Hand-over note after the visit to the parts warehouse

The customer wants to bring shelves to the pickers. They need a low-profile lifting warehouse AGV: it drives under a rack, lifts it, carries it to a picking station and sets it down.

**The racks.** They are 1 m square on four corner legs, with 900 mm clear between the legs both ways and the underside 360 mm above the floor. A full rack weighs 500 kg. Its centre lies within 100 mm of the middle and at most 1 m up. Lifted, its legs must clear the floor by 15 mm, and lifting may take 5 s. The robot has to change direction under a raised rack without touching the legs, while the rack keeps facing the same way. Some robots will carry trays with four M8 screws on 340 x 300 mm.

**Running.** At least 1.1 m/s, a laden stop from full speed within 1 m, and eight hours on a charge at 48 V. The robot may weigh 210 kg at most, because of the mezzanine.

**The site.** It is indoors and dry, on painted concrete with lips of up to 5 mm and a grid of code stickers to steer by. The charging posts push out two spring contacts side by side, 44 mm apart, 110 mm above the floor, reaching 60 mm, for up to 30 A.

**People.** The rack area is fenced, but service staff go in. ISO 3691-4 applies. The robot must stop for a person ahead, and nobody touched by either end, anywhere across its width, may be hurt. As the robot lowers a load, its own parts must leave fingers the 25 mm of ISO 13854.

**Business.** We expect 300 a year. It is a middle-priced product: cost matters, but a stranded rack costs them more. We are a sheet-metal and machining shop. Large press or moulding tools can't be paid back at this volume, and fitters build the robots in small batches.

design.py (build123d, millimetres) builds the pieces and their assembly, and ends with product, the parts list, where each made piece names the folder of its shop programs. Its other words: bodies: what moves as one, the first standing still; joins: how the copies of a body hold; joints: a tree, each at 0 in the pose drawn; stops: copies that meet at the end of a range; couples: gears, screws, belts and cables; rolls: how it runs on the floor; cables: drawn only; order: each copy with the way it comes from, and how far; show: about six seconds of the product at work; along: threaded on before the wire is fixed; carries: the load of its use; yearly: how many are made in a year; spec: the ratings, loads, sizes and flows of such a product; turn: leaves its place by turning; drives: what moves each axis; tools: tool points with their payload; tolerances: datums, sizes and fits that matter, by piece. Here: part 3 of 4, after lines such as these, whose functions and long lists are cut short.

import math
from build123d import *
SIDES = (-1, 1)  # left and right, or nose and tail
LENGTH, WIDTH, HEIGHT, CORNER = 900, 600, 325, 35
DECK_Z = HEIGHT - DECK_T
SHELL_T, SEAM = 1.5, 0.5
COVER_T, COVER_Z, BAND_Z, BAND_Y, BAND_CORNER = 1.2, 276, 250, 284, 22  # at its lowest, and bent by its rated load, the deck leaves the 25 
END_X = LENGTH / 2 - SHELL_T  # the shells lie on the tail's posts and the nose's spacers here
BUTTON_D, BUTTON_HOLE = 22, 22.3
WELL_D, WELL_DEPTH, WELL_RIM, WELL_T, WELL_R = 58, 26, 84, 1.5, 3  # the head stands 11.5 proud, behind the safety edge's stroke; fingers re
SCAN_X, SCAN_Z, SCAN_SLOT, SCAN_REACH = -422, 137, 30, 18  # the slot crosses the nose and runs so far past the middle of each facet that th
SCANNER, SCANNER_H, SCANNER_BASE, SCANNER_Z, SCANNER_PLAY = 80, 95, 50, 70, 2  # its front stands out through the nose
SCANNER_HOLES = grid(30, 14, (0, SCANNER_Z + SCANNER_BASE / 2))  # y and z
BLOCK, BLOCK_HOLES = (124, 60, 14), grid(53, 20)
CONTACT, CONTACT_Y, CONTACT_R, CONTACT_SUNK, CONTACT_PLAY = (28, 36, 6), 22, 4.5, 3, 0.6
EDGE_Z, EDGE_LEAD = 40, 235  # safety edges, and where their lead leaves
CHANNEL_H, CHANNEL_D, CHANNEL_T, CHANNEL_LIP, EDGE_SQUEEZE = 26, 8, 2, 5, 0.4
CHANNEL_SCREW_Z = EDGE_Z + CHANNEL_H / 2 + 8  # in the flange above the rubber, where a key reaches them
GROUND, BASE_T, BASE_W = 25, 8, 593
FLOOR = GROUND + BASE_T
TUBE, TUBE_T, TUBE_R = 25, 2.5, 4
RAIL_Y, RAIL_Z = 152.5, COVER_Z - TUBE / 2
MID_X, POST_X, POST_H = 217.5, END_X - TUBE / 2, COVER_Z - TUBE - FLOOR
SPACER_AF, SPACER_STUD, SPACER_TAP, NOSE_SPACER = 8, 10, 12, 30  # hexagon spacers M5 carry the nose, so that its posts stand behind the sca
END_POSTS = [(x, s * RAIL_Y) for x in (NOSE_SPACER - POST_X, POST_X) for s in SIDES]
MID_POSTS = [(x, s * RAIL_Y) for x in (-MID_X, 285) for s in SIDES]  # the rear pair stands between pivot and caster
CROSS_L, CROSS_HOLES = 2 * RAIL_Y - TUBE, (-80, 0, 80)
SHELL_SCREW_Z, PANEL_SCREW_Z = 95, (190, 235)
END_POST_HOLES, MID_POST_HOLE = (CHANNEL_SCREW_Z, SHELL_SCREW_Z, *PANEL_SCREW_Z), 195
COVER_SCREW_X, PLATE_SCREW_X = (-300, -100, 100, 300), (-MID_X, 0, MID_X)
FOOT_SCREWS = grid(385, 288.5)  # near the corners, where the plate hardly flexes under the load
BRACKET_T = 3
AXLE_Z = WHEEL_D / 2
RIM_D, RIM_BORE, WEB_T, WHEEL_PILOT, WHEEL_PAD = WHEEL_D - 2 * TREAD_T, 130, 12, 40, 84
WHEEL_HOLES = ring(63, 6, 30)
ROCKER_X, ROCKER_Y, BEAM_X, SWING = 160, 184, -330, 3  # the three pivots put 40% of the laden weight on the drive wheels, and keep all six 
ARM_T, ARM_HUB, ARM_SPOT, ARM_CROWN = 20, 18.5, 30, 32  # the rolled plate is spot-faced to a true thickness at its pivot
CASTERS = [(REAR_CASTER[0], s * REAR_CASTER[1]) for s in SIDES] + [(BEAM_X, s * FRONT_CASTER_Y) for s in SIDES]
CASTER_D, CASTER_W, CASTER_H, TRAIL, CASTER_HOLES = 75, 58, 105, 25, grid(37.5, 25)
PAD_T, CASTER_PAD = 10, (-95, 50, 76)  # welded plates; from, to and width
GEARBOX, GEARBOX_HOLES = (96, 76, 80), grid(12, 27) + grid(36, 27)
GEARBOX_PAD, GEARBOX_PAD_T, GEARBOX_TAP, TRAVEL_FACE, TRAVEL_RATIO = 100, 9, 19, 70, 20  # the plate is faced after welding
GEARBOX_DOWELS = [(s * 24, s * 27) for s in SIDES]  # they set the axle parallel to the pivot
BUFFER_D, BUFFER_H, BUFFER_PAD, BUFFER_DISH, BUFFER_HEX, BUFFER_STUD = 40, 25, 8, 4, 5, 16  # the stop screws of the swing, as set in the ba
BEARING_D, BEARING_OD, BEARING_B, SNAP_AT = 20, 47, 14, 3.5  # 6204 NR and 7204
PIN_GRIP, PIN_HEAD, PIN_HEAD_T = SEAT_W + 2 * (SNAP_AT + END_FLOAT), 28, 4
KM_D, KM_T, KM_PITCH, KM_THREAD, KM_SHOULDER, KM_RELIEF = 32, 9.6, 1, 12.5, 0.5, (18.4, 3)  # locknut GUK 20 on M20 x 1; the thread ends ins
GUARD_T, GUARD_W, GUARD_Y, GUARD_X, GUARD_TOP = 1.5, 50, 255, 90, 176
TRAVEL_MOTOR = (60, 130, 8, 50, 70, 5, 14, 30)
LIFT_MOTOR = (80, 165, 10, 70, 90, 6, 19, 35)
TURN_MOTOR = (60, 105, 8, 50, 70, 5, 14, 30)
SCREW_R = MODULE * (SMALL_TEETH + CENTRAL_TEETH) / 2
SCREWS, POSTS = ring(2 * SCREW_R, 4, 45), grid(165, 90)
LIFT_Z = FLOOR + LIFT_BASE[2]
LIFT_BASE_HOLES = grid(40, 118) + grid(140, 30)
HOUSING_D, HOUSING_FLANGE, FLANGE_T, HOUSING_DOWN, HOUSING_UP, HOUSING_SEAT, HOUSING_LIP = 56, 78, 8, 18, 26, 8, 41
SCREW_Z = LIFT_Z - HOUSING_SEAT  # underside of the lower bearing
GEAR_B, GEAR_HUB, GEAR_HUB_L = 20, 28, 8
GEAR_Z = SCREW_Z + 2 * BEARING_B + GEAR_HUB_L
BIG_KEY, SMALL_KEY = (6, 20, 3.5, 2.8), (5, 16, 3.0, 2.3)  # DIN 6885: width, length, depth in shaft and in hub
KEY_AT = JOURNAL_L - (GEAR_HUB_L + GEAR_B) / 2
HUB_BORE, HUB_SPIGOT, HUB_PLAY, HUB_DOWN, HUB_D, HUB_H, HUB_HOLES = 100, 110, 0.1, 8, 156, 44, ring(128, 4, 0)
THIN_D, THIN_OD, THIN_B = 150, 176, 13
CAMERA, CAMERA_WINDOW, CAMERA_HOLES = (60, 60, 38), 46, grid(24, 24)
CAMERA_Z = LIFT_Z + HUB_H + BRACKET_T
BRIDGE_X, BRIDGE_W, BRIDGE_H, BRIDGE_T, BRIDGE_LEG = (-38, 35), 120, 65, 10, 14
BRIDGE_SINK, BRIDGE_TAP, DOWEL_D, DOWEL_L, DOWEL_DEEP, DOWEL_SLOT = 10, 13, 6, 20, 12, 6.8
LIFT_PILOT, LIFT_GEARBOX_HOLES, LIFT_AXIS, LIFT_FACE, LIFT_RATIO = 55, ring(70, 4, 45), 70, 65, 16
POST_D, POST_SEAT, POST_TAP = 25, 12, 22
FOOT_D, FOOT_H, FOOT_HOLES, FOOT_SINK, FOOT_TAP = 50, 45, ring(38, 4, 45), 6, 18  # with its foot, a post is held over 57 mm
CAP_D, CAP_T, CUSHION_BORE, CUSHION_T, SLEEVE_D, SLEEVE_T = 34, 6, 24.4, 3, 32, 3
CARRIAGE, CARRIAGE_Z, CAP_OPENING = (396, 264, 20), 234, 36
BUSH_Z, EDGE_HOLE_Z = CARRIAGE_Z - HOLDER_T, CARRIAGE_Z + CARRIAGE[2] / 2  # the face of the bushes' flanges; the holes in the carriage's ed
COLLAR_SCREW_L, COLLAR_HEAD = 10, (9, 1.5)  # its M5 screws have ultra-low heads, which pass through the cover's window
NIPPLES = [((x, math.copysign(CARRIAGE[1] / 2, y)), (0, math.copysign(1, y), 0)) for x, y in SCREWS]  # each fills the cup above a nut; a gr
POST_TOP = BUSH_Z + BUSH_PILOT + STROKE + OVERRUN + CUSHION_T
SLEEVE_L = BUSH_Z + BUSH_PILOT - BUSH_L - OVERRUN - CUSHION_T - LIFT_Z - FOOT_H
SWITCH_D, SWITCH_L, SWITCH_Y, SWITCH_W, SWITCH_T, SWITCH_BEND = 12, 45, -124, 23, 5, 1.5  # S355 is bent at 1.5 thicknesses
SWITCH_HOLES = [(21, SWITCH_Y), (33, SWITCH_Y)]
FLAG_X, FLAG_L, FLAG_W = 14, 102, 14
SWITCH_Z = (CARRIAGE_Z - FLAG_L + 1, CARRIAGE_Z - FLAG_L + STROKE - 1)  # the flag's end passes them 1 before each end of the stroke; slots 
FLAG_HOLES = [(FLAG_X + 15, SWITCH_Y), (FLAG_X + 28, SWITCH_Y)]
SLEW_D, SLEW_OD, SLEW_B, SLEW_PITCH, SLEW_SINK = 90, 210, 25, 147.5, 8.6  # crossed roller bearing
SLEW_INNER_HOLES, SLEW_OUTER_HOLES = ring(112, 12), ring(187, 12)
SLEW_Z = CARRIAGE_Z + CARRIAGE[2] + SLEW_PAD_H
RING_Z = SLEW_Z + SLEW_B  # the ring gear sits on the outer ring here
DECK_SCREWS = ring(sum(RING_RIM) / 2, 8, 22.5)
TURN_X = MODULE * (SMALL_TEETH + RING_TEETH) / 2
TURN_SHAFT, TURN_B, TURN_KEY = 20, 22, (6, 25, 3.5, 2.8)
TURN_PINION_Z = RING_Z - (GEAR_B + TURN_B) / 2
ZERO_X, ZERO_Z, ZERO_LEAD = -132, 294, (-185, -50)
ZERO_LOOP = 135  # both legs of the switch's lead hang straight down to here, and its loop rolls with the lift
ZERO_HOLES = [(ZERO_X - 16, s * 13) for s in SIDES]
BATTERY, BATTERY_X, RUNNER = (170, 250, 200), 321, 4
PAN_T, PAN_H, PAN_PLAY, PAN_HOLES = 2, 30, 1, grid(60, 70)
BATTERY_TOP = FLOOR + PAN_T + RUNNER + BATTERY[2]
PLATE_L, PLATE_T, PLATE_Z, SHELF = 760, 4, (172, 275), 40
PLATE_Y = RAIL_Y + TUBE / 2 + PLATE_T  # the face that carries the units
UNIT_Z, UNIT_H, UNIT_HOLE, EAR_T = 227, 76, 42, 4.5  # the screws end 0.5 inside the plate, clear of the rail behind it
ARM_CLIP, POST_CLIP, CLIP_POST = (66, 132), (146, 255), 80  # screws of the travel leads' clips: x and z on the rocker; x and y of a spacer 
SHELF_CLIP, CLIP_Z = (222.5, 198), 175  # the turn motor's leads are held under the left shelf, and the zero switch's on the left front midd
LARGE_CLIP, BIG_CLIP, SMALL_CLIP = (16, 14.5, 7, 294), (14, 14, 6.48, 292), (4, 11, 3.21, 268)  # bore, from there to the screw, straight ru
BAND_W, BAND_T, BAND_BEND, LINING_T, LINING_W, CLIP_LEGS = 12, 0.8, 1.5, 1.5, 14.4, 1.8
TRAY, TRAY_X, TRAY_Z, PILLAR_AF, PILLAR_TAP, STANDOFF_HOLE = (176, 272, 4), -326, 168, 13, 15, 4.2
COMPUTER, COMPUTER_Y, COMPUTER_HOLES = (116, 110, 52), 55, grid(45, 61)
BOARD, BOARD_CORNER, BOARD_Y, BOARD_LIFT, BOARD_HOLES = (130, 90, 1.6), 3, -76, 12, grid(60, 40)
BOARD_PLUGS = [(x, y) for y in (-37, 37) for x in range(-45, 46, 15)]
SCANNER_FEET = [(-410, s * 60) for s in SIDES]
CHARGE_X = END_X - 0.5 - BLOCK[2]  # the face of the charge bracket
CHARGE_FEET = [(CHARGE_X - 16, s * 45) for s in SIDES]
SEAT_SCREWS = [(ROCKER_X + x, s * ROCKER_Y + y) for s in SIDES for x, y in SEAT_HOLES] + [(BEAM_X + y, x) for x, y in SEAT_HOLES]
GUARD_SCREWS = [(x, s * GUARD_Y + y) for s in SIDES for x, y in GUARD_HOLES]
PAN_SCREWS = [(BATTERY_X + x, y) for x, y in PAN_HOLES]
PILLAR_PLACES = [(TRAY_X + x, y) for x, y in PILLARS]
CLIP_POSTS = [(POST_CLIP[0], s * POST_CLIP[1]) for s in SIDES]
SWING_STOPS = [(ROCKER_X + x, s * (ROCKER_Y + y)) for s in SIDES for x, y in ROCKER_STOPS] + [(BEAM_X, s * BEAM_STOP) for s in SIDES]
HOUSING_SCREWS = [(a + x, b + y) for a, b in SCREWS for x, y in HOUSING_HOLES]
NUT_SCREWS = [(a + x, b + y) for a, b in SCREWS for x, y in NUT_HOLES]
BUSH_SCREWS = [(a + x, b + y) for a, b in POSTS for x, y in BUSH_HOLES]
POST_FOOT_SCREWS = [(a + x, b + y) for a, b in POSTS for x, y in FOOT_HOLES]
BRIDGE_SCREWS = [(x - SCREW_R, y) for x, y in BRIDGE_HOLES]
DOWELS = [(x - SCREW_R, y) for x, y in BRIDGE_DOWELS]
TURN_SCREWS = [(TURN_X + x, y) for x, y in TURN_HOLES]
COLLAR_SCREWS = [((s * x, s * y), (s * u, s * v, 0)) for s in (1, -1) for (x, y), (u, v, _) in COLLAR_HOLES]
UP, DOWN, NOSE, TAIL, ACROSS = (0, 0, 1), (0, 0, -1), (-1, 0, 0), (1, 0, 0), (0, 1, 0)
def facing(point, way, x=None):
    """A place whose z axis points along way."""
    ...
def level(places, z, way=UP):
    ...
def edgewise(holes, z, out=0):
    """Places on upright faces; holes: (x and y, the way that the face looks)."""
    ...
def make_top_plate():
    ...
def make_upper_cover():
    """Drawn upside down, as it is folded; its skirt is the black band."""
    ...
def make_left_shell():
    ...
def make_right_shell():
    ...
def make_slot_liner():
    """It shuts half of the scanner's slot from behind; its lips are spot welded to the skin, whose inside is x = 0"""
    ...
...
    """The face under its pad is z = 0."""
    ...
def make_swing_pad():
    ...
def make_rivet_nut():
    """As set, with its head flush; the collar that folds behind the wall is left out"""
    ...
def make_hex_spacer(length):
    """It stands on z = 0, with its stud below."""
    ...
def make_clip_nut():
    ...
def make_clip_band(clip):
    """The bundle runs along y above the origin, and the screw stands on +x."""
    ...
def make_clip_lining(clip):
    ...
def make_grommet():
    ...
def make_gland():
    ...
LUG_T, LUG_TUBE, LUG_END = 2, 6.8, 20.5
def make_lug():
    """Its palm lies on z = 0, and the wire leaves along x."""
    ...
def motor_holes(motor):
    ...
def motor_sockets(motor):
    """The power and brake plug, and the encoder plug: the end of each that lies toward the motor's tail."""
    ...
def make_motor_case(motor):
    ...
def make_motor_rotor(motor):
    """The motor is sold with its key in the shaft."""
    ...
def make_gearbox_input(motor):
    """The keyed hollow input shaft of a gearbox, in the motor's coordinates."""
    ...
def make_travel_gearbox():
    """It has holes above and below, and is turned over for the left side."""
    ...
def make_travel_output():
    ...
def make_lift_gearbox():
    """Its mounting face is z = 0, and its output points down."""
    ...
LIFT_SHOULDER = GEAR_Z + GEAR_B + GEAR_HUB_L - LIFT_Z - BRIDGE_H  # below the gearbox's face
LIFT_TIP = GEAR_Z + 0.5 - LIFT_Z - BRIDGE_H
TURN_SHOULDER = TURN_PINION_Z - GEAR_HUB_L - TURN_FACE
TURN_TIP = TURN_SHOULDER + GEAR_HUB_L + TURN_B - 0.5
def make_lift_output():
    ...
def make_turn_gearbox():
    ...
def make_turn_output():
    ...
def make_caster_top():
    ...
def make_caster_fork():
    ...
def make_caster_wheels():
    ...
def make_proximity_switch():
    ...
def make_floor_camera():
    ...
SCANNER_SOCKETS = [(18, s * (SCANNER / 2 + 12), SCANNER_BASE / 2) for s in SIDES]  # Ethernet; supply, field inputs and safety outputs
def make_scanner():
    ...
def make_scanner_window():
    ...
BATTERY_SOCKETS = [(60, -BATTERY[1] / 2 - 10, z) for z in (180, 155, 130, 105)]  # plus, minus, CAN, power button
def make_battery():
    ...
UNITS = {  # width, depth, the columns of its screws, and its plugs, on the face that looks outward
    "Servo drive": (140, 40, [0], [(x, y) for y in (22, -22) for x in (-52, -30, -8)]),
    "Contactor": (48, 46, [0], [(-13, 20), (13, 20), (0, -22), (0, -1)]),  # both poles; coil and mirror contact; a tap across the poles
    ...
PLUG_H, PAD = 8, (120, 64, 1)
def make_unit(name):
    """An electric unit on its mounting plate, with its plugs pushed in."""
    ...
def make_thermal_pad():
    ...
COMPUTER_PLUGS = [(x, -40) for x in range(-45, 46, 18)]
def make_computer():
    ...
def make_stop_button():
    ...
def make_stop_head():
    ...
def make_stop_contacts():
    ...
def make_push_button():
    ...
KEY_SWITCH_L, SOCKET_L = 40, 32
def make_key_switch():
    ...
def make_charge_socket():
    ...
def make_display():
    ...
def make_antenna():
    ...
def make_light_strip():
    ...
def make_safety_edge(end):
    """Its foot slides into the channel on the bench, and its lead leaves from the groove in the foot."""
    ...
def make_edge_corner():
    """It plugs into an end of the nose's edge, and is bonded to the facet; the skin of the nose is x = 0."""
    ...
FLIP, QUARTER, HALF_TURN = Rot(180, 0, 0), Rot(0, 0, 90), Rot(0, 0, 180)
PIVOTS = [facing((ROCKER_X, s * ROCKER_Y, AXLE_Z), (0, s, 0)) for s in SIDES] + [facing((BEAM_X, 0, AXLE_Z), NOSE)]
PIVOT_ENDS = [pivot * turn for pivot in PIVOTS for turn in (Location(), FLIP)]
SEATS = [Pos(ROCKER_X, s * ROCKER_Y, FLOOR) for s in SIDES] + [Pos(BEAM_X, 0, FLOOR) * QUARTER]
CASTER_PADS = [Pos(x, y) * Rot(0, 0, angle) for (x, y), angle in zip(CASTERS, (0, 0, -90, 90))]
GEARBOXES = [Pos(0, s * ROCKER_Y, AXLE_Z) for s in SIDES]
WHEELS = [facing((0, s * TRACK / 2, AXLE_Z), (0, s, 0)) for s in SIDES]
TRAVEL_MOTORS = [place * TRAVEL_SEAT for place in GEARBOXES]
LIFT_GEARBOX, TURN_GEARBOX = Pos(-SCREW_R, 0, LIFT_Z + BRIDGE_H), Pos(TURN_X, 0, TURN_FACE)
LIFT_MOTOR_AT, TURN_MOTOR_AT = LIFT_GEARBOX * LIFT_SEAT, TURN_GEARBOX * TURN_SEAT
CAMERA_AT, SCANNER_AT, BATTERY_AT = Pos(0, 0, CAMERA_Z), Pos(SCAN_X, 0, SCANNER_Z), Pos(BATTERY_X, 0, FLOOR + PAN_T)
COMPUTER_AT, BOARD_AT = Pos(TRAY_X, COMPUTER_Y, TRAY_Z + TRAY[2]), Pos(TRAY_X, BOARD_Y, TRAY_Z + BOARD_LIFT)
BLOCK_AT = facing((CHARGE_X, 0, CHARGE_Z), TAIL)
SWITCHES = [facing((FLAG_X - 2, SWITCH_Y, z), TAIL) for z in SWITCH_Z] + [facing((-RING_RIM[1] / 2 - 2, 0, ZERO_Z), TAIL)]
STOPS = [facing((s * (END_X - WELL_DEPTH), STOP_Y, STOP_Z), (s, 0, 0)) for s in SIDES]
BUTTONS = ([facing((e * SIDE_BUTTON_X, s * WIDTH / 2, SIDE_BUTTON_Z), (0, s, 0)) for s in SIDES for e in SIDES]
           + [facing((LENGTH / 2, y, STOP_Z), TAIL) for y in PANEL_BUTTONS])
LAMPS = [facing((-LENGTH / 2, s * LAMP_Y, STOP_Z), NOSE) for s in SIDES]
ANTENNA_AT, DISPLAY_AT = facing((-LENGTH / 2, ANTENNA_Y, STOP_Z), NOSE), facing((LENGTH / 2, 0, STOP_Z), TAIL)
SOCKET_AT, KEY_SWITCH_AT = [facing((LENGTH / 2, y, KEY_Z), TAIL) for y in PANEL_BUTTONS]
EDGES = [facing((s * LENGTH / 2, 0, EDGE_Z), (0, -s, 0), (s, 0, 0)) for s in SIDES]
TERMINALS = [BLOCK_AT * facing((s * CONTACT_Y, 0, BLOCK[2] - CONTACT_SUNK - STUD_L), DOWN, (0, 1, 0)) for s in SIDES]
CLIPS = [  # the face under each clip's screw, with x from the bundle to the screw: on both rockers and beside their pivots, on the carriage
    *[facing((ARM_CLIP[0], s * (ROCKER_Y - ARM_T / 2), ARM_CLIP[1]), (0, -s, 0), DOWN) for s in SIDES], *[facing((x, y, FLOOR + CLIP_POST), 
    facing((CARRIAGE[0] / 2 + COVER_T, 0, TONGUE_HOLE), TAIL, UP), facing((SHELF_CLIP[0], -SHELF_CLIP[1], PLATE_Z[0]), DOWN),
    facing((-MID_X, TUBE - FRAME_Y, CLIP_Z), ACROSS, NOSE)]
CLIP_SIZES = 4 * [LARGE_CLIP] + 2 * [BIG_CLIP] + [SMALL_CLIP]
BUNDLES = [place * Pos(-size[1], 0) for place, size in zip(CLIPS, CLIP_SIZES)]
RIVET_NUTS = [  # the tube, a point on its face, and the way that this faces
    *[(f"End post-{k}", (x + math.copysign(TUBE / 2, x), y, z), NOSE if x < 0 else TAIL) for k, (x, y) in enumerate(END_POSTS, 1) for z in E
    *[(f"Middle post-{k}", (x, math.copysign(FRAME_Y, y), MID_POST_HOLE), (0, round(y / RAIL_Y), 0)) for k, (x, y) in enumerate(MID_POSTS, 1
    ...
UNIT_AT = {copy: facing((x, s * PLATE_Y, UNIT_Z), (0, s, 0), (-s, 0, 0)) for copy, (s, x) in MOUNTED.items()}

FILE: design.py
UNIT_SCREWS = [place * Pos(x, s * UNIT_HOLE, EAR_T) for copy, place in UNIT_AT.items() for x in UNITS[copy[:-2]][2] for s in SIDES]


def mounted(name):
    return [place for copy, place in UNIT_AT.items() if copy[:-2] == name]


def on_shaft(shaft, key, z):
    return facing((shaft / 2 - key[2], 0, z), TAIL, UP)


if __name__ == "__main__":
    m4x8, m5x16, m6x12, m6x20 = [make_screw("ISO4762", *size) for size in ((4, 8), (5, 16), (6, 12), (6, 20))]
    m8x20, m8x25, m5x30, m6x60 = [make_screw("ISO4762", *size) for size in ((8, 20), (8, 25), (5, 30), (6, 60))]
    button, middle_button, long_button, board_screw = [make_screw("ISO7380", *size) for size in ((5, 10), (5, 12), (5, 16), (3, 6))]
    seat_screw, countersunk = [make_screw("ISO10642", 8, length) for length in (20, 25)]
    inner_ring, outer_ring = [make_bearing_ring(BEARING_D, BEARING_OD, BEARING_B, inner) for inner in (True, False)]
    locknut, switch_nut, lift_gear, big_key = make_locknut(), make_thin_nut(SWITCH_D, 18, 6), make_lift_gear(), make_key(BIG_KEY)
    cushion, cross_tube, dowel, pinion_washer = make_washer(CUSHION_BORE, CAP_D, CUSHION_T), make_cross_tube(), make_dowel(), make_washer(8.4, 24, 2)
    carriage_top = CARRIAGE_Z + CARRIAGE[2]

    def each(places, piece):
        return [place * piece for place in places]

    def on(places, holes, z, way=UP):
        return [place * hole for place in places for hole in level(holes, z, way)]

    assembly = Compound(children=[
        Pos(0, 0, GROUND) * make_base_plate(),  # Base plate-1
        *each([Pos(x, y, FLOOR) * Rot(0, 0, 0 if x > 0 else 180) for x, y in END_POSTS], make_end_post()),  # End post
        *each([Pos(x, y, FLOOR) * Rot(0, 0, math.copysign(90, y)) for x, y in MID_POSTS], make_middle_post()),  # Middle post
        *each([facing((-s * END_X, s * RAIL_Y, RAIL_Z), (s, 0, 0), (0, s, 0)) for s in SIDES], make_rail()),  # Rail
        *each([facing((s * MID_X, -CROSS_L / 2, z), (0, 1, 0), (s, 0, 0)) for z in (FLOOR + TUBE / 2, RAIL_Z) for s in SIDES], cross_tube),  # Cross tube
        *each([facing(point, way) for _, point, way in RIVET_NUTS], make_rivet_nut()),  # Rivet nut

        *each(SEATS, make_pivot_seat()),  # Pivot seat
        *each(level(SEAT_SCREWS, GROUND, DOWN), seat_screw),  # Seat screw
        *each(level(SWING_STOPS, FLOOR + BUFFER_H - BUFFER_PAD), make_swing_stop()),  # Swing stop
        *each(level(SWING_STOPS, FLOOR + BUFFER_H - BUFFER_PAD), make_swing_pad()),  # Swing stop pad
        *each(level(SWING_STOPS, FLOOR), make_thin_nut(10, 16, 5)),  # Swing stop nut
        *each([facing((ROCKER_X, s * ROCKER_Y + ARM_T / 2, AXLE_Z), (0, -1, 0)) for s in SIDES], make_rocker_arm()),  # Rocker arm
        facing((BEAM_X - ARM_T / 2, 0, AXLE_Z), TAIL) * make_caster_beam(),  # Caster beam-1
        *each([place * Pos(0, 0, GEARBOX[2] / 2) for place in GEARBOXES], make_gearbox_plate()),  # Gearbox plate
        *each([place * Pos(0, 0, CASTER_H) for place in CASTER_PADS], make_caster_plate()),  # Caster plate
        *each([place * Pos(0, 0, -PIN_GRIP / 2) for place in PIVOTS], make_pivot_pin()),  # Pivot pin
        *each([place * FLIP * Pos(0, 0, PIN_GRIP / 2) for place in PIVOTS], locknut),  # Pivot locknut
        *each([place * Pos(0, 0, ARM_HUB / 2) for place in PIVOT_ENDS], make_pivot_spacer()),  # Pivot spacer
        *each([place * Pos(0, 0, PIN_GRIP / 2 - BEARING_B) for place in PIVOT_ENDS], inner_ring),  # Pivot bearing inner ring
        *each([place * Pos(0, 0, PIN_GRIP / 2 - BEARING_B) for place in PIVOT_ENDS], make_bearing_ring(BEARING_D, BEARING_OD, BEARING_B, False, snap=True)),  # Pivot bearing outer ring
        *each(CASTER_PADS, make_caster_top()),  # Caster top
        *each(level(CASTERS, 0), make_caster_fork()),  # Caster fork
        *each([facing((x + TRAIL, y, CASTER_D / 2), (0, 1, 0)) for x, y in CASTERS], make_caster_wheels()),  # Caster wheel
        *each(on(CASTER_PADS, CASTER_HOLES, CASTER_H + PAD_T), m8x20),  # Caster screw
        *each([GEARBOXES[0] * FLIP, GEARBOXES[1]], make_travel_gearbox()),  # Travel gearbox
        *each(TRAVEL_MOTORS, make_gearbox_input(TRAVEL_MOTOR)),  # Travel gearbox input
        *each([facing((0, s * ROCKER_Y, AXLE_Z), (0, s, 0)) for s in SIDES], make_travel_output()),  # Travel gearbox output
        *each(on(GEARBOXES, GEARBOX_DOWELS, GEARBOX[2] / 2 + GEARBOX_PAD_T - DOWEL_L), dowel),  # Gearbox dowel
        *each(on(GEARBOXES, GEARBOX_HOLES, GEARBOX[2] / 2 + GEARBOX_PAD_T), m8x25),  # Gearbox screw
        *each(TRAVEL_MOTORS, make_motor_case(TRAVEL_MOTOR)),  # Travel motor
        *each(TRAVEL_MOTORS, make_motor_rotor(TRAVEL_MOTOR)),  # Travel motor rotor
        *each(on(TRAVEL_MOTORS, motor_holes(TRAVEL_MOTOR), -TRAVEL_MOTOR[2], DOWN), m5x16),  # Motor screw
        *each(WHEELS, make_wheel_core()),  # Wheel core
        *each(WHEELS, make_wheel_tread()),  # Wheel tread
        *each(on(WHEELS, WHEEL_HOLES, WEB_T / 2), m8x25),  # Wheel screw
        *each([Pos(0, s * GUARD_Y, FLOOR) for s in SIDES], make_wheel_guard()),  # Wheel guard
        *each(level(GUARD_SCREWS, FLOOR + GUARD_T), button),  # Guard screw

        Pos(0, 0, FLOOR) * make_lift_base(),  # Lift base-1
        *each(level(LIFT_BASE_HOLES, GROUND, DOWN), countersunk),  # Lift base screw
        *each(level(SCREWS, LIFT_Z), make_screw_housing()),  # Screw housing
        *each(level(HOUSING_SCREWS, LIFT_Z + FLANGE_T), m5x16),  # Housing screw
        *each(level(SCREWS, SCREW_Z) + level(SCREWS, SCREW_Z + BEARING_B), inner_ring),  # Screw bearing inner ring
        *each(level(SCREWS, SCREW_Z) + level(SCREWS, SCREW_Z + BEARING_B), outer_ring),  # Screw bearing outer ring
        *each(level(SCREWS, SCREW_Z + 2 * BEARING_B), make_circlip()),  # Bore circlip
        *each(level(SCREWS, SCREW_Z), make_lift_screw()),  # Lift screw
        *each(level(SCREWS, SCREW_Z, DOWN), locknut),  # Screw locknut
        *each(level(SCREWS, GEAR_Z) + [Pos(-SCREW_R, 0, GEAR_Z + GEAR_B) * QUARTER * FLIP], lift_gear),  # Lift gear
        *each([place * on_shaft(BEARING_D, BIG_KEY, KEY_AT) for place in level(SCREWS, SCREW_Z)], big_key),  # Gear key
        LIFT_GEARBOX * QUARTER * on_shaft(BEARING_D, BIG_KEY, (LIFT_SHOULDER + LIFT_TIP) / 2) * big_key,  # Gear key-5
        Pos(0, 0, LIFT_Z) * make_central_hub(),  # Central hub-1
        Pos(0, 0, LIFT_Z + HUB_H - THIN_B) * make_bearing_ring(THIN_D, THIN_OD, THIN_B, True),  # Central bearing inner ring-1
        Pos(0, 0, LIFT_Z + HUB_H - THIN_B) * make_bearing_ring(THIN_D, THIN_OD, THIN_B, False),  # Central bearing outer ring-1
        Pos(0, 0, LIFT_Z + HUB_H - THIN_B - 2) * make_central_gear(),  # Central gear-1
        Pos(0, 0, LIFT_Z + HUB_H) * make_camera_plate(),  # Camera plate-1
        *each(level(HUB_HOLES, CAMERA_Z), m6x60),  # Hub screw
        CAMERA_AT * make_floor_camera(),  # Floor camera-1
        *each(level(CAMERA_HOLES, CAMERA_Z - BRACKET_T, DOWN), m4x8),  # Camera screw
        Pos(-SCREW_R, 0, LIFT_Z) * make_motor_bridge(),  # Motor bridge-1
        *each(level(DOWELS, LIFT_Z - DOWEL_L / 2), dowel),  # Dowel
        *each(level(BRIDGE_SCREWS, FLOOR + BRIDGE_SINK, DOWN), m6x20),  # Bridge screw
        LIFT_GEARBOX * make_lift_gearbox(),  # Lift gearbox-1
        LIFT_MOTOR_AT * make_gearbox_input(LIFT_MOTOR),  # Lift gearbox input-1
        LIFT_GEARBOX * QUARTER * make_lift_output(),  # Lift gearbox output-1
        *each(on([LIFT_GEARBOX], LIFT_GEARBOX_HOLES, -BRIDGE_T, DOWN), m6x20),  # Lift gearbox screw
        LIFT_MOTOR_AT * make_motor_case(LIFT_MOTOR),  # Lift motor-1
        LIFT_MOTOR_AT * make_motor_rotor(LIFT_MOTOR),  # Lift motor rotor-1
        *each(on([LIFT_MOTOR_AT], motor_holes(LIFT_MOTOR), -LIFT_MOTOR[2], DOWN), m6x20),  # Lift motor screw
        facing((-SCREW_R, 0, GEAR_Z), DOWN) * pinion_washer,  # Lift pinion washer-1
        facing((-SCREW_R, 0, GEAR_Z - 2), DOWN) * m8x20,  # Lift pinion screw-1
        *each(level(POSTS, LIFT_Z - POST_SEAT), make_guide_post()),  # Guide post
        *each(level(POSTS, FLOOR, DOWN) + level(POSTS, POST_TOP + CAP_T), countersunk),  # Post screw
        *each(level(POSTS, LIFT_Z), make_post_foot()),  # Post foot
        *each(level(POST_FOOT_SCREWS, FLOOR + FOOT_SINK, DOWN), m5x30),  # Post foot screw

        *each(level(POSTS, LIFT_Z + FOOT_H), make_stop_sleeve()),  # Stop sleeve
        *each(level(POSTS, LIFT_Z + FOOT_H + SLEEVE_L) + level(POSTS, POST_TOP - CUSHION_T), cushion),  # Stop buffer
        *each(level(POSTS, POST_TOP), make_post_cap()),  # Post cap
        Pos(-SWITCH_T, SWITCH_Y, LIFT_Z) * make_switch_bracket(),  # Switch bracket-1
        *each(level(SWITCH_HOLES, LIFT_Z + SWITCH_T), long_button),  # Switch bracket screw
        *each(level(FLAG_HOLES, CARRIAGE_Z - BRACKET_T, DOWN) + level(ZERO_HOLES, carriage_top + BRACKET_T), button),  # Bracket screw
        *each(SWITCHES, make_proximity_switch()),  # Proximity switch
        *each([facing((x + (s - 1) * t / 2, y, z), (s, 0, 0)) for x, y, z, t in [(0, SWITCH_Y, z, SWITCH_T) for z in SWITCH_Z] + [(ZERO_X, 0, ZERO_Z, BRACKET_T)] for s in SIDES], switch_nut),  # Switch nut

        Pos(0, 0, CARRIAGE_Z) * make_carriage(),  # Carriage-1
        *each(level(SCREWS, CARRIAGE_Z), make_lift_nut()),  # Lift nut
        *each(level(NUT_SCREWS, carriage_top), m5x30),  # Nut screw
        *each(edgewise(NIPPLES, EDGE_HOLE_Z), make_grease_nipple()),  # Grease nipple
        *each(level(POSTS, CARRIAGE_Z), make_bush_holder()),  # Bush holder
        *each(level(POSTS, BUSH_Z), make_guide_bush()),  # Linear ball bush
        *each(level(BUSH_SCREWS, BUSH_Z - FLANGE_T, DOWN), m5x30),  # Bush screw
        Pos(FLAG_X, SWITCH_Y, CARRIAGE_Z) * FLIP * make_switch_flag(),  # Switch flag-1
        Pos(ZERO_X, 0, carriage_top) * HALF_TURN * make_zero_bracket(),  # Zero bracket-1
        facing((*ZERO_LEAD, CARRIAGE_Z), DOWN) * make_gland(),  # Cable gland-1
        *each([Location(), HALF_TURN], make_carriage_collar()),  # Carriage collar
        *each(edgewise(COLLAR_SCREWS, EDGE_HOLE_Z, COVER_T), make_screw("ultra-low", 5, COLLAR_SCREW_L)),  # Collar screw
        TURN_GEARBOX * make_turn_gearbox(),  # Turn gearbox-1
        TURN_MOTOR_AT * make_gearbox_input(TURN_MOTOR),  # Turn gearbox input-1
        TURN_GEARBOX * QUARTER * make_turn_output(),  # Turn gearbox output-1
        *each(level(TURN_SCREWS, carriage_top), m6x20),  # Turn gearbox screw
        TURN_MOTOR_AT * make_motor_case(TURN_MOTOR),  # Turn motor-1
        TURN_MOTOR_AT * make_motor_rotor(TURN_MOTOR),  # Turn motor rotor-1
        *each(on([TURN_MOTOR_AT], motor_holes(TURN_MOTOR), -TURN_MOTOR[2], DOWN), m5x16),  # Motor screw
        Pos(TURN_X, 0, TURN_PINION_Z) * QUARTER * make_turn_pinion(),  # Turn pinion-1
        TURN_GEARBOX * QUARTER * on_shaft(TURN_SHAFT, TURN_KEY, (TURN_SHOULDER + TURN_TIP) / 2) * make_key(TURN_KEY),  # Pinion key-1
        Pos(TURN_X, 0, TURN_PINION_Z + TURN_B) * pinion_washer,  # Turn pinion washer-1
        Pos(TURN_X, 0, TURN_PINION_Z + TURN_B + 2) * m8x20,  # Turn pinion screw-1
        Pos(0, 0, SLEW_Z) * make_slewing_ring(True),  # Slewing bearing inner ring-1
        Pos(0, 0, SLEW_Z) * make_slewing_ring(False),  # Slewing bearing outer ring-1
        *each(level(SLEW_INNER_HOLES, RING_Z - SLEW_SINK) + level(SLEW_OUTER_HOLES, SLEW_Z + SLEW_SINK, DOWN), make_screw("ISO4762", 8, 30)),  # Ring screw
        Pos(0, 0, RING_Z) * make_ring_gear(),  # Ring gear-1
        Pos(0, 0, DECK_Z) * make_top_plate(),  # Top plate-1
        *each(level(DECK_SCREWS, HEIGHT), countersunk),  # Deck screw

        Pos(BATTERY_X, 0, FLOOR) * make_battery_pan(),  # Battery pan-1
        *each(level(PAN_SCREWS, FLOOR + PAN_T), button),  # Pan screw
        BATTERY_AT * make_battery(),  # Battery-1
        Pos(MID_X + TUBE / 2, 0, BATTERY_TOP) * make_battery_clamp(),  # Battery clamp-1
        *each([facing((MID_X + TUBE / 2 + PAN_T, y, RAIL_Z), TAIL) for y in CROSS_HOLES], long_button),  # Clamp screw
        Pos(CHARGE_X, 0, FLOOR) * HALF_TURN * make_charge_bracket(),  # Charge bracket-1
        BLOCK_AT * make_contact_block(),  # Contact block-1
        *each(on([BLOCK_AT], BLOCK_HOLES, -BRACKET_T, DOWN), m5x16),  # Block screw
        *each(on([BLOCK_AT], [(s * CONTACT_Y, 0) for s in SIDES], BLOCK[2] - CONTACT_SUNK), make_charge_contact()),  # Charge contact
        *each(TERMINALS, make_washer(6.4, 18, 1.6)),  # Terminal washer
        *each(on(TERMINALS, [(0, 0)], 1.6), make_lug()),  # Terminal lug
        *each(on(TERMINALS, [(0, 0)], 1.6 + LUG_T), make_washer(6.4, 10, 0.7)),  # Terminal lock washer
        *each(on(TERMINALS, [(0, 0)], 1.6 + LUG_T + 0.7), m6x12),  # Terminal screw
        Pos(SCAN_X + SCANNER / 2 + BRACKET_T, 0, FLOOR) * HALF_TURN * make_scanner_bracket(),  # Scanner bracket-1
        SCANNER_AT * make_scanner(),  # Laser scanner-1
        SCANNER_AT * Pos(0, 0, SCANNER_BASE) * make_scanner_window(),  # Laser scanner window-1
        *each([facing((SCAN_X + SCANNER / 2 + BRACKET_T, y, z), TAIL) for y, z in SCANNER_HOLES], m4x8),  # Sensor screw
        *each(level(SCANNER_FEET + CHARGE_FEET, FLOOR + BRACKET_T), button),  # Foot screw
        *each(level(PILLAR_PLACES, FLOOR), make_tray_pillar()),  # Tray pillar
        *each(level(PILLAR_PLACES, GROUND, DOWN) + level(PILLAR_PLACES, TRAY_Z + TRAY[2]), long_button),  # Pillar screw
        Pos(TRAY_X, 0, TRAY_Z) * make_control_tray(),  # Control tray-1
        COMPUTER_AT * make_computer(),  # Computer-1
        *each(on([COMPUTER_AT], COMPUTER_HOLES, EAR_T), m4x8),  # Computer screw
        *each(on([BOARD_AT], BOARD_HOLES, -BOARD_LIFT), make_washer(3, STANDOFF_HOLE, BOARD_LIFT)),  # Standoff
        BOARD_AT * make_control_board(),  # Control board-1
        *each(on([BOARD_AT], BOARD_HOLES, BOARD[2]), board_screw),  # Board screw
        *each([Pos(0, -PLATE_Y + PLATE_T) * HALF_TURN, Pos(0, PLATE_Y - PLATE_T)], make_drive_plate()),  # Drive plate
        *each([facing((x, s * PLATE_Y, z), (0, s, 0)) for s in SIDES for x, z in [(x, RAIL_Z) for x in PLATE_SCREW_X] + [(x, MID_POST_HOLE) for x, _ in MID_POSTS[::2]]], long_button),  # Plate screw
        *each(level(CLIP_POSTS, FLOOR), make_hex_spacer(CLIP_POST)),  # Clip post
        *each(BUNDLES[:4], make_clip_band(LARGE_CLIP)),  # Large cable clip
        *each(BUNDLES[:4], make_clip_lining(LARGE_CLIP)),  # Large cable clip lining
        *each(BUNDLES[4:6], make_clip_band(BIG_CLIP)),  # Cable clip
        *each(BUNDLES[4:6], make_clip_lining(BIG_CLIP)),  # Cable clip lining
        BUNDLES[6] * make_clip_band(SMALL_CLIP),  # Small cable clip-1
        BUNDLES[6] * make_clip_lining(SMALL_CLIP),  # Small cable clip lining-1
        *each(on(CLIPS, [(0, 0)], CLIP_LEGS), make_screw("ISO4762", 5, 12)),  # Clip screw
        *each([place * facing((0, 0, -t), DOWN) for place, t in zip(CLIPS[4:6], (COVER_T, PLATE_T))], make_clip_nut()),  # Clip nut
        *each(mounted("Servo drive"), make_unit("Servo drive")),  # Servo drive
        *each(mounted("Servo drive"), make_thermal_pad()),  # Thermal pad
        *each(mounted("Contactor"), make_unit("Contactor")),  # Contactor
        *each(mounted("Bus block"), make_unit("Bus block")),  # Bus block
        UNIT_AT["Main fuse-1"] * make_unit("Main fuse"),  # Main fuse-1
        UNIT_AT["Converter-1"] * make_unit("Converter"),  # Converter-1
        UNIT_AT["Safety controller-1"] * make_unit("Safety controller"),  # Safety controller-1
        UNIT_AT["Precharge resistor-1"] * make_unit("Precharge resistor"),  # Precharge resistor-1
        UNIT_AT["Brake chopper-1"] * make_unit("Brake chopper"),  # Brake chopper-1
        UNIT_AT["Radio-1"] * make_unit("Radio"),  # Radio-1
        UNIT_AT["Speaker-1"] * make_unit("Speaker"),  # Speaker-1
        *each(UNIT_SCREWS, m4x8),  # Unit screw

        Location() * make_left_shell(),  # Left shell-1
        Location() * make_right_shell(),  # Right shell-1
        *each([Pos(-END_X, 0, SCAN_Z) * turn for turn in (FLIP, Location())], make_slot_liner()),  # Slot liner
        *each([facing((NOSE_SPACER - END_X, s * RAIL_Y, z), NOSE) for s in SIDES for z in END_POST_HOLES], make_hex_spacer(NOSE_SPACER)),  # Nose spacer
        *each([facing((-LENGTH / 2, s * RAIL_Y, z), NOSE) for s in SIDES for z in END_POST_HOLES[1:]], middle_button),  # Nose screw
        *each([facing((LENGTH / 2, s * RAIL_Y, SHELL_SCREW_Z), TAIL) for s in SIDES], long_button),  # Shell screw
        *each(level(FOOT_SCREWS, GROUND - SHELL_T, DOWN), button),  # Skirt screw
        facing((END_X, 0, 0), TAIL) * make_control_panel(),  # Control panel-1
        *each([facing((LENGTH / 2, s * RAIL_Y, z), TAIL) for s in SIDES for z in PANEL_SCREW_Z], long_button),  # Panel screw
        Pos(0, 0, COVER_Z + COVER_T) * FLIP * make_upper_cover(),  # Upper cover-1
        *each(level([(x, s * RAIL_Y) for x in COVER_SCREW_X for s in SIDES], COVER_Z + COVER_T), long_button),  # Cover screw
        *each(STOPS, make_stop_well()),  # Stop well
        *each(STOPS, make_stop_button()),  # Emergency stop button
        *each(STOPS, make_stop_head()),  # Emergency stop head
        *each([place * Pos(0, 0, -WELL_T - 6) for place in STOPS], make_washer(BUTTON_D, 29, 6)),  # Emergency stop nut
        *each(STOPS, make_stop_contacts()),  # Emergency stop contacts
        *each(BUTTONS, make_push_button()),  # Push button
        *each([place * Pos(0, 0, -SHELL_T - 3) for place in BUTTONS], make_thin_nut(BUTTON_D, 25, 3)),  # Button nut
        KEY_SWITCH_AT * make_key_switch(),  # Key switch-1
        SOCKET_AT * make_charge_socket(),  # Charge socket-1
        *each(on([KEY_SWITCH_AT, SOCKET_AT], [(0, 0)], -SHELL_T - 3), make_thin_nut(BUTTON_D, 25, 3)),  # Panel nut
        DISPLAY_AT * make_display(),  # Display-1
        ANTENNA_AT * make_antenna(),  # Antenna-1
        ANTENNA_AT * Pos(0, 0, -SHELL_T - 6) * switch_nut,  # Antenna nut-1
        *each(LAMPS + [facing((s * LENGTH / 2, EDGE_LEAD, EDGE_Z), (s, 0, 0)) for s in SIDES], make_grommet()),  # Grommet
        *each(LAMPS, make_light_strip()),  # Light strip
        EDGES[0] * make_edge_channel(),  # Edge channel-1
        EDGES[1] * make_tail_channel(),  # Tail channel-1
        *each([facing((-LENGTH / 2 - CHANNEL_T, s * RAIL_Y, CHANNEL_SCREW_Z), NOSE) for s in SIDES], middle_button),  # Nose screw
        *each([facing((LENGTH / 2 + CHANNEL_T, s * RAIL_Y, CHANNEL_SCREW_Z), TAIL) for s in SIDES], long_button),  # Channel screw
        EDGES[0] * make_safety_edge(-1),  # Safety edge-1
        EDGES[1] * make_safety_edge(1),  # Tail safety edge-1
        *each([Pos(-LENGTH / 2, 0, EDGE_Z) * turn for turn in (FLIP, Location())], make_edge_corner()),  # Safety edge corner
    ])


# ---------------------------------------------------------------- cables
# Each span that flexes is clamped at both ends, and bends at a radius of about 7.5 diameters or more. The fixed runs are tied to the plates, the tubes and one another; the ties aren't drawn
BATTERY_PLUS, BATTERY_MINUS = (7, "red rubber"), (7, "black rubber")  # diameter and sheath; 16 mm2
CHARGE_PLUS, CHARGE_MINUS = (6, "red rubber"), (6, "black rubber")  # 10 mm2
DRIVE_FEED, ENCODER_LEAD = (8, "black rubber"), (6, "green rubber")  # 2 x 4 mm2; four pairs
LIFT_LEAD, TRAVEL_LEAD, TURN_LEAD = [(d, "orange rubber") for d in (12, 10, 8)]  # 4 x 2.5, 4 x 1.5 and 4 x 0.75 mm2, each with the brake's pair; fine-stranded, for flexing
LOW_FEED, CAN_LEAD, NETWORK = (5, "black rubber"), (5, "purple rubber"), (5, "blue rubber")  # 2 x 1 mm2; CAN with 24 V; Ethernet
SIGNAL, SAFETY, COAX = (4, "grey rubber"), (4, "yellow rubber"), (3, "black rubber")
SAFE_LEAD = (5, "yellow rubber")  # both channels of safe torque off, the 24 V of the brake, and the speed pulses
FEED, CAN_IN, CAN_OUT, MOTOR, ENCODER, SAFE_STOP = range(6)  # the plugs of a servo drive


def spot(place, *point):
    return (place * Pos(*point)).position


def plug(copy, k):
    _, depth, _, plugs = UNITS[copy[:-2]]
    return spot(UNIT_AT[copy], *plugs[k], depth + PLUG_H)


def safety_plug(k):
    return plug("Safety controller-1", k)


def board_plug(number):
    return spot(BOARD_AT, *BOARD_PLUGS[number - 1], BOARD[2])


def computer_plug(k):
    return spot(COMPUTER_AT, *COMPUTER_PLUGS[k], COMPUTER[2] + PLUG_H)


def battery_plug(k):
    return spot(BATTERY_AT, *BATTERY_SOCKETS[k])


def motor_plug(place, motor, k, offset):
    """Where a lead leaves its plug, which is turned toward the lead's way."""
    return spot(place, *(Vector(motor_sockets(motor)[k]) + Vector(offset)))


def button_tab(k, x=0):
    return spot(BUTTONS[k - 1], x, 0, -30)


def in_clip(k, aside=0, above=0):
    return spot(BUNDLES[k], aside, 0, above + CLIP_SIZES[k][0] / 2 + LINING_T + BAND_T)


def lug_end(k):
    return spot(TERMINALS[k], LUG_END, 0, 1.6 + LUG_TUBE / 2)


def course(body, points):
    return [[body, [round(v, 2) for v in point], [round(v) for v in way]] for point, way in points]


def lay(body, d, start, way, end=None):
    """A run that is laid square, with bends of three diameters' radius. Each word of the way leads along one axis to a coordinate; a bare letter, to the end's."""
    corners = [Vector(start)]
    for word in way.split():
        point, axis = list(corners[-1]), "xyz".index(word[0])
        point[axis] = float(word[1:]) if word[1:] else tuple(end)[axis]
        corners.append(Vector(point))
    legs = [(b - a).normalized() for a, b in zip(corners, corners[1:])]
    bends = [(corner + leg * s * 3 * d, leg) for corner, *pair in zip(corners[1:], legs, legs[1:]) for s, leg in zip(SIDES, pair)]
    points = [(corners[0], legs[0]), *bends, (corners[-1], legs[-1])]
    points = [p for p, before in zip(points, [None] + points) if not before or (p[0] - before[0]).length > 0.1]
    return course(body, points)


def cable(kind, start, way, end, moving=()):
    """A cable on the chassis; if it comes from a moving body, it spans freely from the end of its course there to its start."""
    d, finish = kind
    return {"d": d, "finish": finish, "through": [*moving, *lay("chassis", d, start, way, end)]}


def travel_cable(k, kind, way, end):
    """From its plug it climbs over the gearbox's screws, runs along the inboard face of the arm to the clip there,
    and crosses the arm in a quarter circle to the clip beside the pivot. The motor's lead lies under the encoder's."""
    socket, high = (0, -3) if kind == TRAVEL_LEAD else (1, 5)
    start, held = motor_plug(TRAVEL_MOTORS[k], TRAVEL_MOTOR, socket, (0, 0, 22)), in_clip(k, aside=-high)
    moving = course(("left rocker", "right rocker")[k], [(start, TAIL), ((start.X + 90, held.Y, held.Z), TAIL), (held + (LINING_W / 2, 0, 0), TAIL)])
    return cable(kind, in_clip(k + 2, above=high) - (0, SIDES[k] * LINING_W / 2, 0), way, end, moving)


def turn_cable(kind, way, end):
    """From the clip on the collar's tongue it spans level to the clip under the left shelf, which stands within the stroke's height."""
    socket, offset, turns, aside = (0, (8, 0, 17), "x y", -3) if kind == TURN_LEAD else (1, (8, 0, 11), "x z y", 4)
    moving = lay("carriage", kind[0], motor_plug(TURN_MOTOR_AT, TURN_MOTOR, socket, offset), turns, in_clip(4, above=aside) - (0, LINING_W / 2, 0))
    return cable(kind, in_clip(5, aside=aside) + (0, LINING_W / 2, 0), way, end, moving)


CABLES = [
    # 48 V from the battery
    cable(BATTERY_PLUS, battery_plug(0), "y-156 x z154 y-244 z y", plug("Main fuse-1", 0)),
    cable(BATTERY_PLUS, plug("Main fuse-1", 1), "y-232 z158 x244 z x y", plug("Bus block-1", 5)),
    cable(BATTERY_MINUS, battery_plug(1), "y-156 x324 z142 y-228 z266 x128 z x y", plug("Bus block-1", 0)),
    cable(LOW_FEED, plug("Bus block-1", 3), "y-256 z210 x116 z242 x z y", plug("Converter-1", 3)),
    # 48 V to the drives, through both stop contactors
    cable(BATTERY_PLUS, plug("Bus block-1", 7), "y-236 x412 z178 y248 z x y", plug("Contactor-3", 0)),
    cable(BATTERY_PLUS, plug("Contactor-3", 1), "y252 x y", plug("Contactor-2", 1)),
    cable(BATTERY_PLUS, plug("Contactor-2", 0), "y252 z202 x z y", plug("Bus block-2", 3)),
    cable(BATTERY_MINUS, plug("Bus block-1", 4), "y-236 z150 x244 y-132 z94 x y-76 z50 y104 z122 y228 z y", plug("Bus block-2", 0)),
    cable(DRIVE_FEED, plug("Bus block-2", 4), "y232 x224 z150 y148 z202 y-148 x164 z154 y-212 z y-260 x y", plug("Servo drive-1", FEED)),
    cable(DRIVE_FEED, plug("Bus block-2", 5), "y236 z166 y160 x228 z214 y-160 x174 z154 y-244 x116 z x y", plug("Servo drive-2", FEED)),
    cable(DRIVE_FEED, plug("Bus block-2", 6), "y232 x108 z186 x-28 y292 x-84 z y244 x y", plug("Servo drive-3", FEED)),
    cable(DRIVE_FEED, plug("Bus block-2", 7), "y244 z194 x88 z x y", plug("Servo drive-4", FEED)),
    cable(LOW_FEED, plug("Precharge resistor-1", 0), "y240 z258 x z y", plug("Contactor-2", 3)),
    cable(DRIVE_FEED, plug("Bus block-2", 2), "y244 z182 x-20 z262 x z y", plug("Brake chopper-1", 0)),
    # charging
    cable(DRIVE_FEED, spot(SOCKET_AT, 0, 0, -SOCKET_L), "x332 z138 y-272 z186 x224 y-200 z y-248 x y", plug("Bus block-1", 2)),
    cable(CHARGE_PLUS, lug_end(0), "z152 y-140 x308 y-244 z x y", plug("Contactor-1", 1)),
    cable(CHARGE_PLUS, plug("Contactor-1", 0), "y-244 z198 x z y", plug("Bus block-1", 6)),
    cable(CHARGE_MINUS, lug_end(1), "z158 y-140 x340 y-276 z x212 y-236 x y", plug("Bus block-1", 1)),
    # motors with their brakes, and encoders
    travel_cable(0, TRAVEL_LEAD, "y-292 z x y", plug("Servo drive-1", MOTOR)),
    travel_cable(0, ENCODER_LEAD, "y-280 z x y", plug("Servo drive-1", ENCODER)),
    travel_cable(1, TRAVEL_LEAD, "y292 z x y", plug("Servo drive-3", MOTOR)),
    travel_cable(1, ENCODER_LEAD, "y280 z242 x z y", plug("Servo drive-3", ENCODER)),
    cable(LIFT_LEAD, motor_plug(LIFT_MOTOR_AT, LIFT_MOTOR, 0, (-8, 0, 11)), "z133 y132 x214 y264 z x y", plug("Servo drive-4", MOTOR)),
    cable(ENCODER_LEAD, motor_plug(LIFT_MOTOR_AT, LIFT_MOTOR, 1, (-8, 0, 11)), "z166 y148 x152 y236 x z y", plug("Servo drive-4", ENCODER)),
    turn_cable(TURN_LEAD, "y-232 x120 z258 x y-280 z y", plug("Servo drive-2", MOTOR)),
    turn_cable(ENCODER_LEAD, "y-224 x252 z126 x184 z y-264 x y", plug("Servo drive-2", ENCODER)),
    # 24 V
    cable(LOW_FEED, plug("Converter-1", 0), "y-228 z166 y-148 z202 x y z", board_plug(1)),
    cable(LOW_FEED, plug("Converter-1", 1), "y-232 x z166 y-148 z250 y z", computer_plug(0)),
    cable(LOW_FEED, plug("Converter-1", 2), "y-228 z162 x y228 z y", safety_plug(13)),
    # CAN
    cable(CAN_LEAD, computer_plug(1), "z250 x-404 z198 y x z", board_plug(8)),
    cable(CAN_LEAD, board_plug(2), "z214 x-388 y-232 x z y", plug("Servo drive-1", CAN_IN)),
    cable(CAN_LEAD, plug("Servo drive-1", CAN_OUT), "y-240 x20 z218 x z y", plug("Servo drive-2", CAN_IN)),
    cable(CAN_LEAD, plug("Servo drive-2", CAN_OUT), "y-232 x112 z154 x156 y-140 z198 x216 y160 x160 z166 y272 z218 y240 x z y", plug("Servo drive-4", CAN_IN)),
    cable(CAN_LEAD, plug("Servo drive-4", CAN_OUT), "y232 x-16 z218 x z y", plug("Servo drive-3", CAN_IN)),
    cable(CAN_LEAD, computer_plug(2), "z250 y48 x-388 z182 y184 x416 z y x", spot(DISPLAY_AT, 20, 0, -14)),
    cable(CAN_LEAD, spot(DISPLAY_AT, -20, 0, -14), "x420 z y-152 x y", battery_plug(2)),
    # stop circuit
    cable(SAFETY, spot(STOPS[0], 0, 19, -39), "z194 x-336 y236 x z y", safety_plug(6)),
    cable(SAFETY, spot(STOPS[1], 0, 19, -39), "z270 x-264 y244 z222 x z y", safety_plug(2)),
    cable(SAFETY, spot(EDGES[0], CHANNEL_T + 3.2, 0, EDGE_LEAD), "x-416 y204 z y228 x y", safety_plug(12)),
    cable(SAFETY, spot(EDGES[1], CHANNEL_T + 3.2, 0, -EDGE_LEAD), "x432 y284 x88 z214 x z y", safety_plug(3)),
    cable(SAFETY, spot(SCANNER_AT, *SCANNER_SOCKETS[1]), "y100 z154 x y228 z y", safety_plug(11)),
    cable(SAFETY, spot(KEY_SWITCH_AT, 0, 0, -KEY_SWITCH_L), "x384 y-156 x410 y224 x196 z222 x y248 z y", safety_plug(4)),
    cable(SAFETY, safety_plug(0), "y236 x-216 y212 z178 x y236 z y", plug("Contactor-2", 2)),
    cable(SAFETY, safety_plug(1), "y252 z218 x-176 z258 x z y", plug("Contactor-3", 2)),
    cable(SAFETY, safety_plug(5), "y236 x-388 z210 y48 x-412 y x z", board_plug(9)),
    cable(SAFE_LEAD, safety_plug(10), "y228 z162 x-264 y-188 x y-232 z y", plug("Servo drive-1", SAFE_STOP)),
    cable(SAFE_LEAD, safety_plug(9), "y228 z162 y-196 x-108 y-232 z238 x z y", plug("Servo drive-2", SAFE_STOP)),
    cable(SAFE_LEAD, safety_plug(7), "y232 z174 x z y", plug("Servo drive-3", SAFE_STOP)),
    cable(SAFE_LEAD, safety_plug(8), "y240 x-192 z270 x48 z x y", plug("Servo drive-4", SAFE_STOP)),
    cable(SAFETY, spot(SWITCHES[0], 0, 0, -SWITCH_L), "x-48 y44 z166 x-192 y208 x-224 z y232 x y", safety_plug(14)),
    cable(SAFETY, spot(SWITCHES[1], 0, 0, -SWITCH_L), "x-232 z154 x y240 z y", safety_plug(15)),
    cable(SAFETY, in_clip(6), "z198 x-232 z154 x y260 z178 y236 z y", safety_plug(16),
          lay("carriage", SAFETY[0], spot(SWITCHES[2], 0, 0, -SWITCH_L), "x{} y{} z{}".format(*ZERO_LEAD, ZERO_LOOP))
          + course("chassis", [(in_clip(6) + (0, 0, ZERO_LOOP - CLIP_Z), UP)])),
    # buttons and signals
    cable(SIGNAL, safety_plug(18), "y240 x-284 z166 x y152 z238 y z", board_plug(12)),
    cable(SIGNAL, safety_plug(19), "y228 z166 y160 z198 x-264 y x z", board_plug(13)),
    cable(SIGNAL, safety_plug(20), "y228 x-416 z198 x-440 y136 x-396 y-8 x y z", board_plug(14)),
    cable(SIGNAL, button_tab(2), "y-252 x188 z226 y-220 x y-244 z y", button_tab(1, 5)),
    cable(SIGNAL, button_tab(1, -5), "y-244 x-384 z226 y x z", board_plug(3)),
    cable(SIGNAL, button_tab(4), "y232 z262 x z y", button_tab(3, 5)),
    cable(SIGNAL, button_tab(3, -5), "y244 x-388 y116 x z238 y z", board_plug(10)),
    cable(SIGNAL, button_tab(5), "x408 y-188 z206 y-156 x z y", battery_plug(3)),
    cable(SIGNAL, button_tab(6), "x384 y-136 x264 y-160 x-196 y-136 x y z", board_plug(11)),
    cable(SIGNAL, LAMPS[0].position, "x-400 y x z", board_plug(4)),
    cable(SIGNAL, LAMPS[1].position, "x-408 z194 y-44 x y z", board_plug(5)),
    cable(SIGNAL, plug("Speaker-1", 0), "y-232 x z166 y-140 z194 y z", board_plug(6)),
    cable(SIGNAL, plug("Contactor-1", 2), "y-236 z166 y-160 z222 x-200 z198 y x z", board_plug(7)),
    # network
    cable(NETWORK, spot(CAMERA_AT, 0, -42, 22), "y-60 x-168 y-24 x-232 z250 y x z", computer_plug(5)),
    cable(NETWORK, spot(SCANNER_AT, *SCANNER_SOCKETS[0]), "y-68 z162 x-436 z258 y x z", computer_plug(3)),
    cable(NETWORK, plug("Radio-1", 1), "y-220 x-392 y-156 x y-16 z250 y z", computer_plug(4)),
    cable(COAX, spot(ANTENNA_AT, 0, 0, -14), "x z210 y-228 z y", plug("Radio-1", 0)),
]


# ---------------------------------------------------------------- the product
def n(piece, first, count=1):
    """The names of count copies of a piece, from its number first."""
    return [f"{piece}-{k}" for k in range(first, first + count)]


def share(piece, k, count):
    """The k-th set of count copies."""
    return n(piece, (k - 1) * count + 1, count)


def one(k, *pieces):
    return [f"{piece}-{k}" for piece in pieces]


def put(copies, way=None, travel=40, **more):
    step = {"put": [copies] if isinstance(copies, str) else copies, **more}
    return {**step, "from": list(way), "travel": travel} if way else step


def group(name, *steps):
    return {"group": name, "steps": list(steps)}


def made(folder, material, finish, **more):
    return {"folder": folder, "material": material, "finish": finish, **more}


def bought(name, material, finish, grams, *threads):
    return {"bought": name, "material": material, "finish": finish, "grams": grams, **({"threads": list(threads)} if threads else {})}


PLATE = "structural steel S355"
STEEL, SHEET, TURNING, ALUMINIUM, BENT_ALUMINIUM, GEAR_STEEL = "mild steel S235", "steel DC01", "steel C45", "aluminium 6061-T6", "aluminium 5052-H32", "alloy steel 42CrMo4"
ORANGE, WHITE, BLACK, GREY, ZINC, BLACKENED = "#e8780c paint", "#eeeeee paint", "#141414 paint", "#b4b2b0 paint", "zinc steel", "blackened steel"
FRAME_PAINT = "#303236 paint"
TRAVEL_NAME = "servo motor 60 mm, 48 V, 400 W, 1.27 N m, 3000 rpm, with encoder and 2 N m brake"
LIFT_NAME = "servo motor 80 mm, 48 V, 750 W, 2.39 N m, 3000 rpm, with encoder and 3.2 N m brake"
TURN_NAME = "servo motor 60 mm, 48 V, 200 W, 0.64 N m, 3000 rpm, with encoder and 1.3 N m brake"
TRAVEL_BOX = "right-angle bevel planetary gearbox 20:1, 70 N m, foot with dowel holes, flange output on sealed taper roller bearings for 4 kN"
LIFT_BOX = "right-angle planetary gearbox 80 mm, 16:1, 120 N m"
TURN_BOX = "planetary gearbox 80 mm, 50:1, 120 N m, for a 60 mm motor"
CASTER_NAME = "twin-wheel swivel castor 75 mm, polyurethane, top plate 95 x 70 with four M8 threads, 250 kg"
PIVOT_BEARING, SCREW_BEARING = "ball bearing 6204-2RS NR, 20 x 47 x 14, with snap ring", "angular contact ball bearing 7204 B-2RS, 20 x 47 x 14"  # the 7204 in pairs, back to back
CENTRAL_BEARING, SLEW_BEARING = "sealed thin section four-point ball bearing 150 x 176 x 13, static 23 kN", "bolted crossed roller bearing 90 x 210 x 25, static 76.8 kN"
STOP_NAME, BUTTON_NAME = "emergency stop switch for a 22 mm hole, 30 mm mushroom, twist release, 2 NC, 24 V 3 A", "stainless momentary push button switch for a 22 mm hole, 24 V 5 A"
SWING_NAME = "stop screw M10 x 16 with a 40 mm head, steel, faced with 8 mm of polyurethane of 90 Shore A"
CLIP_NAME = "P-clip {} mm, band 12 wide, rubber-lined steel, M5"
SCANNER_NAME = "safety laser scanner 24 V 6 W, PL d, 80 x 80 x 95, 5 m, with switched fields"
LOCKNUT = bought("self-locking bearing locknut GUK 20, M20 x 1, with nylon ring", "steel", ZINC, 28, thread(20, (0, 0, 0), (0, 0, KM_T), pitch=1))

FASTENERS = {  # screws go in with medium thread lock, except where a lock washer or lock nut holds them
    "ISO4762 M4x8": ["Camera screw", "Sensor screw", "Computer screw", "Unit screw"],
    "ISO4762 M5x12": ["Clip screw"],  # its narrow head passes the clip's loop
    "ISO4762 M5x16": ["Motor screw", "Housing screw", "Block screw"],
    "ISO4762 M5x30": ["Nut screw", "Bush screw", "Post foot screw"],
    "ISO4762 M6x12": ["Terminal screw"],
    "ISO4762 M6x20": ["Bridge screw", "Lift gearbox screw", "Lift motor screw", "Turn gearbox screw"],
    "ISO4762 M6x60": ["Hub screw"],
    "ISO4762 M8x20": ["Caster screw", "Lift pinion screw", "Turn pinion screw"],
    "ISO4762 M8x25": ["Gearbox screw", "Wheel screw"],
    "ISO4762 M8x30": ["Ring screw"],
    "ISO7380 M3x6": ["Board screw"],
    "ISO7380 M5x10": ["Guard screw", "Bracket screw", "Pan screw", "Foot screw", "Skirt screw"],
    "ISO7380 M5x12": ["Nose screw"],
    "ISO7380 M5x16": ["Pillar screw", "Switch bracket screw", "Clamp screw", "Plate screw", "Shell screw", "Panel screw", "Cover screw", "Channel screw"],
    "ISO10642 M8x20": ["Seat screw"],
    "ISO10642 M8x25": ["Lift base screw", "Post screw"],
    "ISO7040 M5": ["Clip nut"],
    "ISO4035 M10": ["Swing stop nut"],
    "GLAND M12": ["Cable gland"],
    "ISO4035 M12x1": ["Switch nut", "Antenna nut"],
    "ISO2338 6x20": ["Dowel", "Gearbox dowel"],
    "STANDOFF M3x12": ["Standoff"],
}
SPACER_NAME = "male-female hexagon standoff M5 x {} + 10, 8 across flats, steel"
NUT_END = thread(BEARING_D, (0, 0, KM_SHOULDER - KM_THREAD), (0, 0, KM_SHOULDER), True, KM_PITCH)

PIECES = {
    "Base plate": made("base_plate", PLATE, FRAME_PAINT),
    "End post": made("end_post", STEEL, FRAME_PAINT),
    "Middle post": made("middle_post", STEEL, FRAME_PAINT),
    "Rail": made("rail", STEEL, FRAME_PAINT),
    "Cross tube": made("cross_tube", STEEL, FRAME_PAINT),
    "Pivot seat": made("pivot_seat", "cast iron", BLACKENED),
    "Rocker arm": made("rocker_arm", STEEL, FRAME_PAINT),
    "Caster beam": made("caster_beam", STEEL, FRAME_PAINT),
    "Gearbox plate": made("gearbox_plate", STEEL, FRAME_PAINT),
    "Caster plate": made("caster_plate", STEEL, FRAME_PAINT),
    "Pivot pin": made("pivot_pin", GEAR_STEEL, BLACKENED, threads=[NUT_END]),
    "Pivot spacer": made("pivot_spacer", TURNING, BLACKENED),
    "Wheel core": made("wheel_core", "cast iron", FRAME_PAINT),
    "Wheel tread": made("wheel_tread", "TPU", "#c8501e plastic"),
    "Wheel guard": made("wheel_guard", SHEET, ZINC),
    "Lift base": made("lift_base", ALUMINIUM, "aluminium"),
    "Screw housing": made("screw_housing", TURNING, BLACKENED),
    "Lift screw": made("lift_screw", TURNING, "steel", threads=[NUT_END]),
    "Lift nut": made("lift_nut", "phosphor bronze", "bronze"),
    "Lift gear": made("lift_gear", GEAR_STEEL, BLACKENED),
    "Central gear": made("central_gear", GEAR_STEEL, BLACKENED),
    "Central hub": made("central_hub", ALUMINIUM, "aluminium"),
    "Camera plate": made("camera_plate", SHEET, ZINC),
    "Motor bridge": made("motor_bridge", ALUMINIUM, "aluminium"),
    "Guide post": made("guide_post", "hardened shaft steel", "ground steel"),
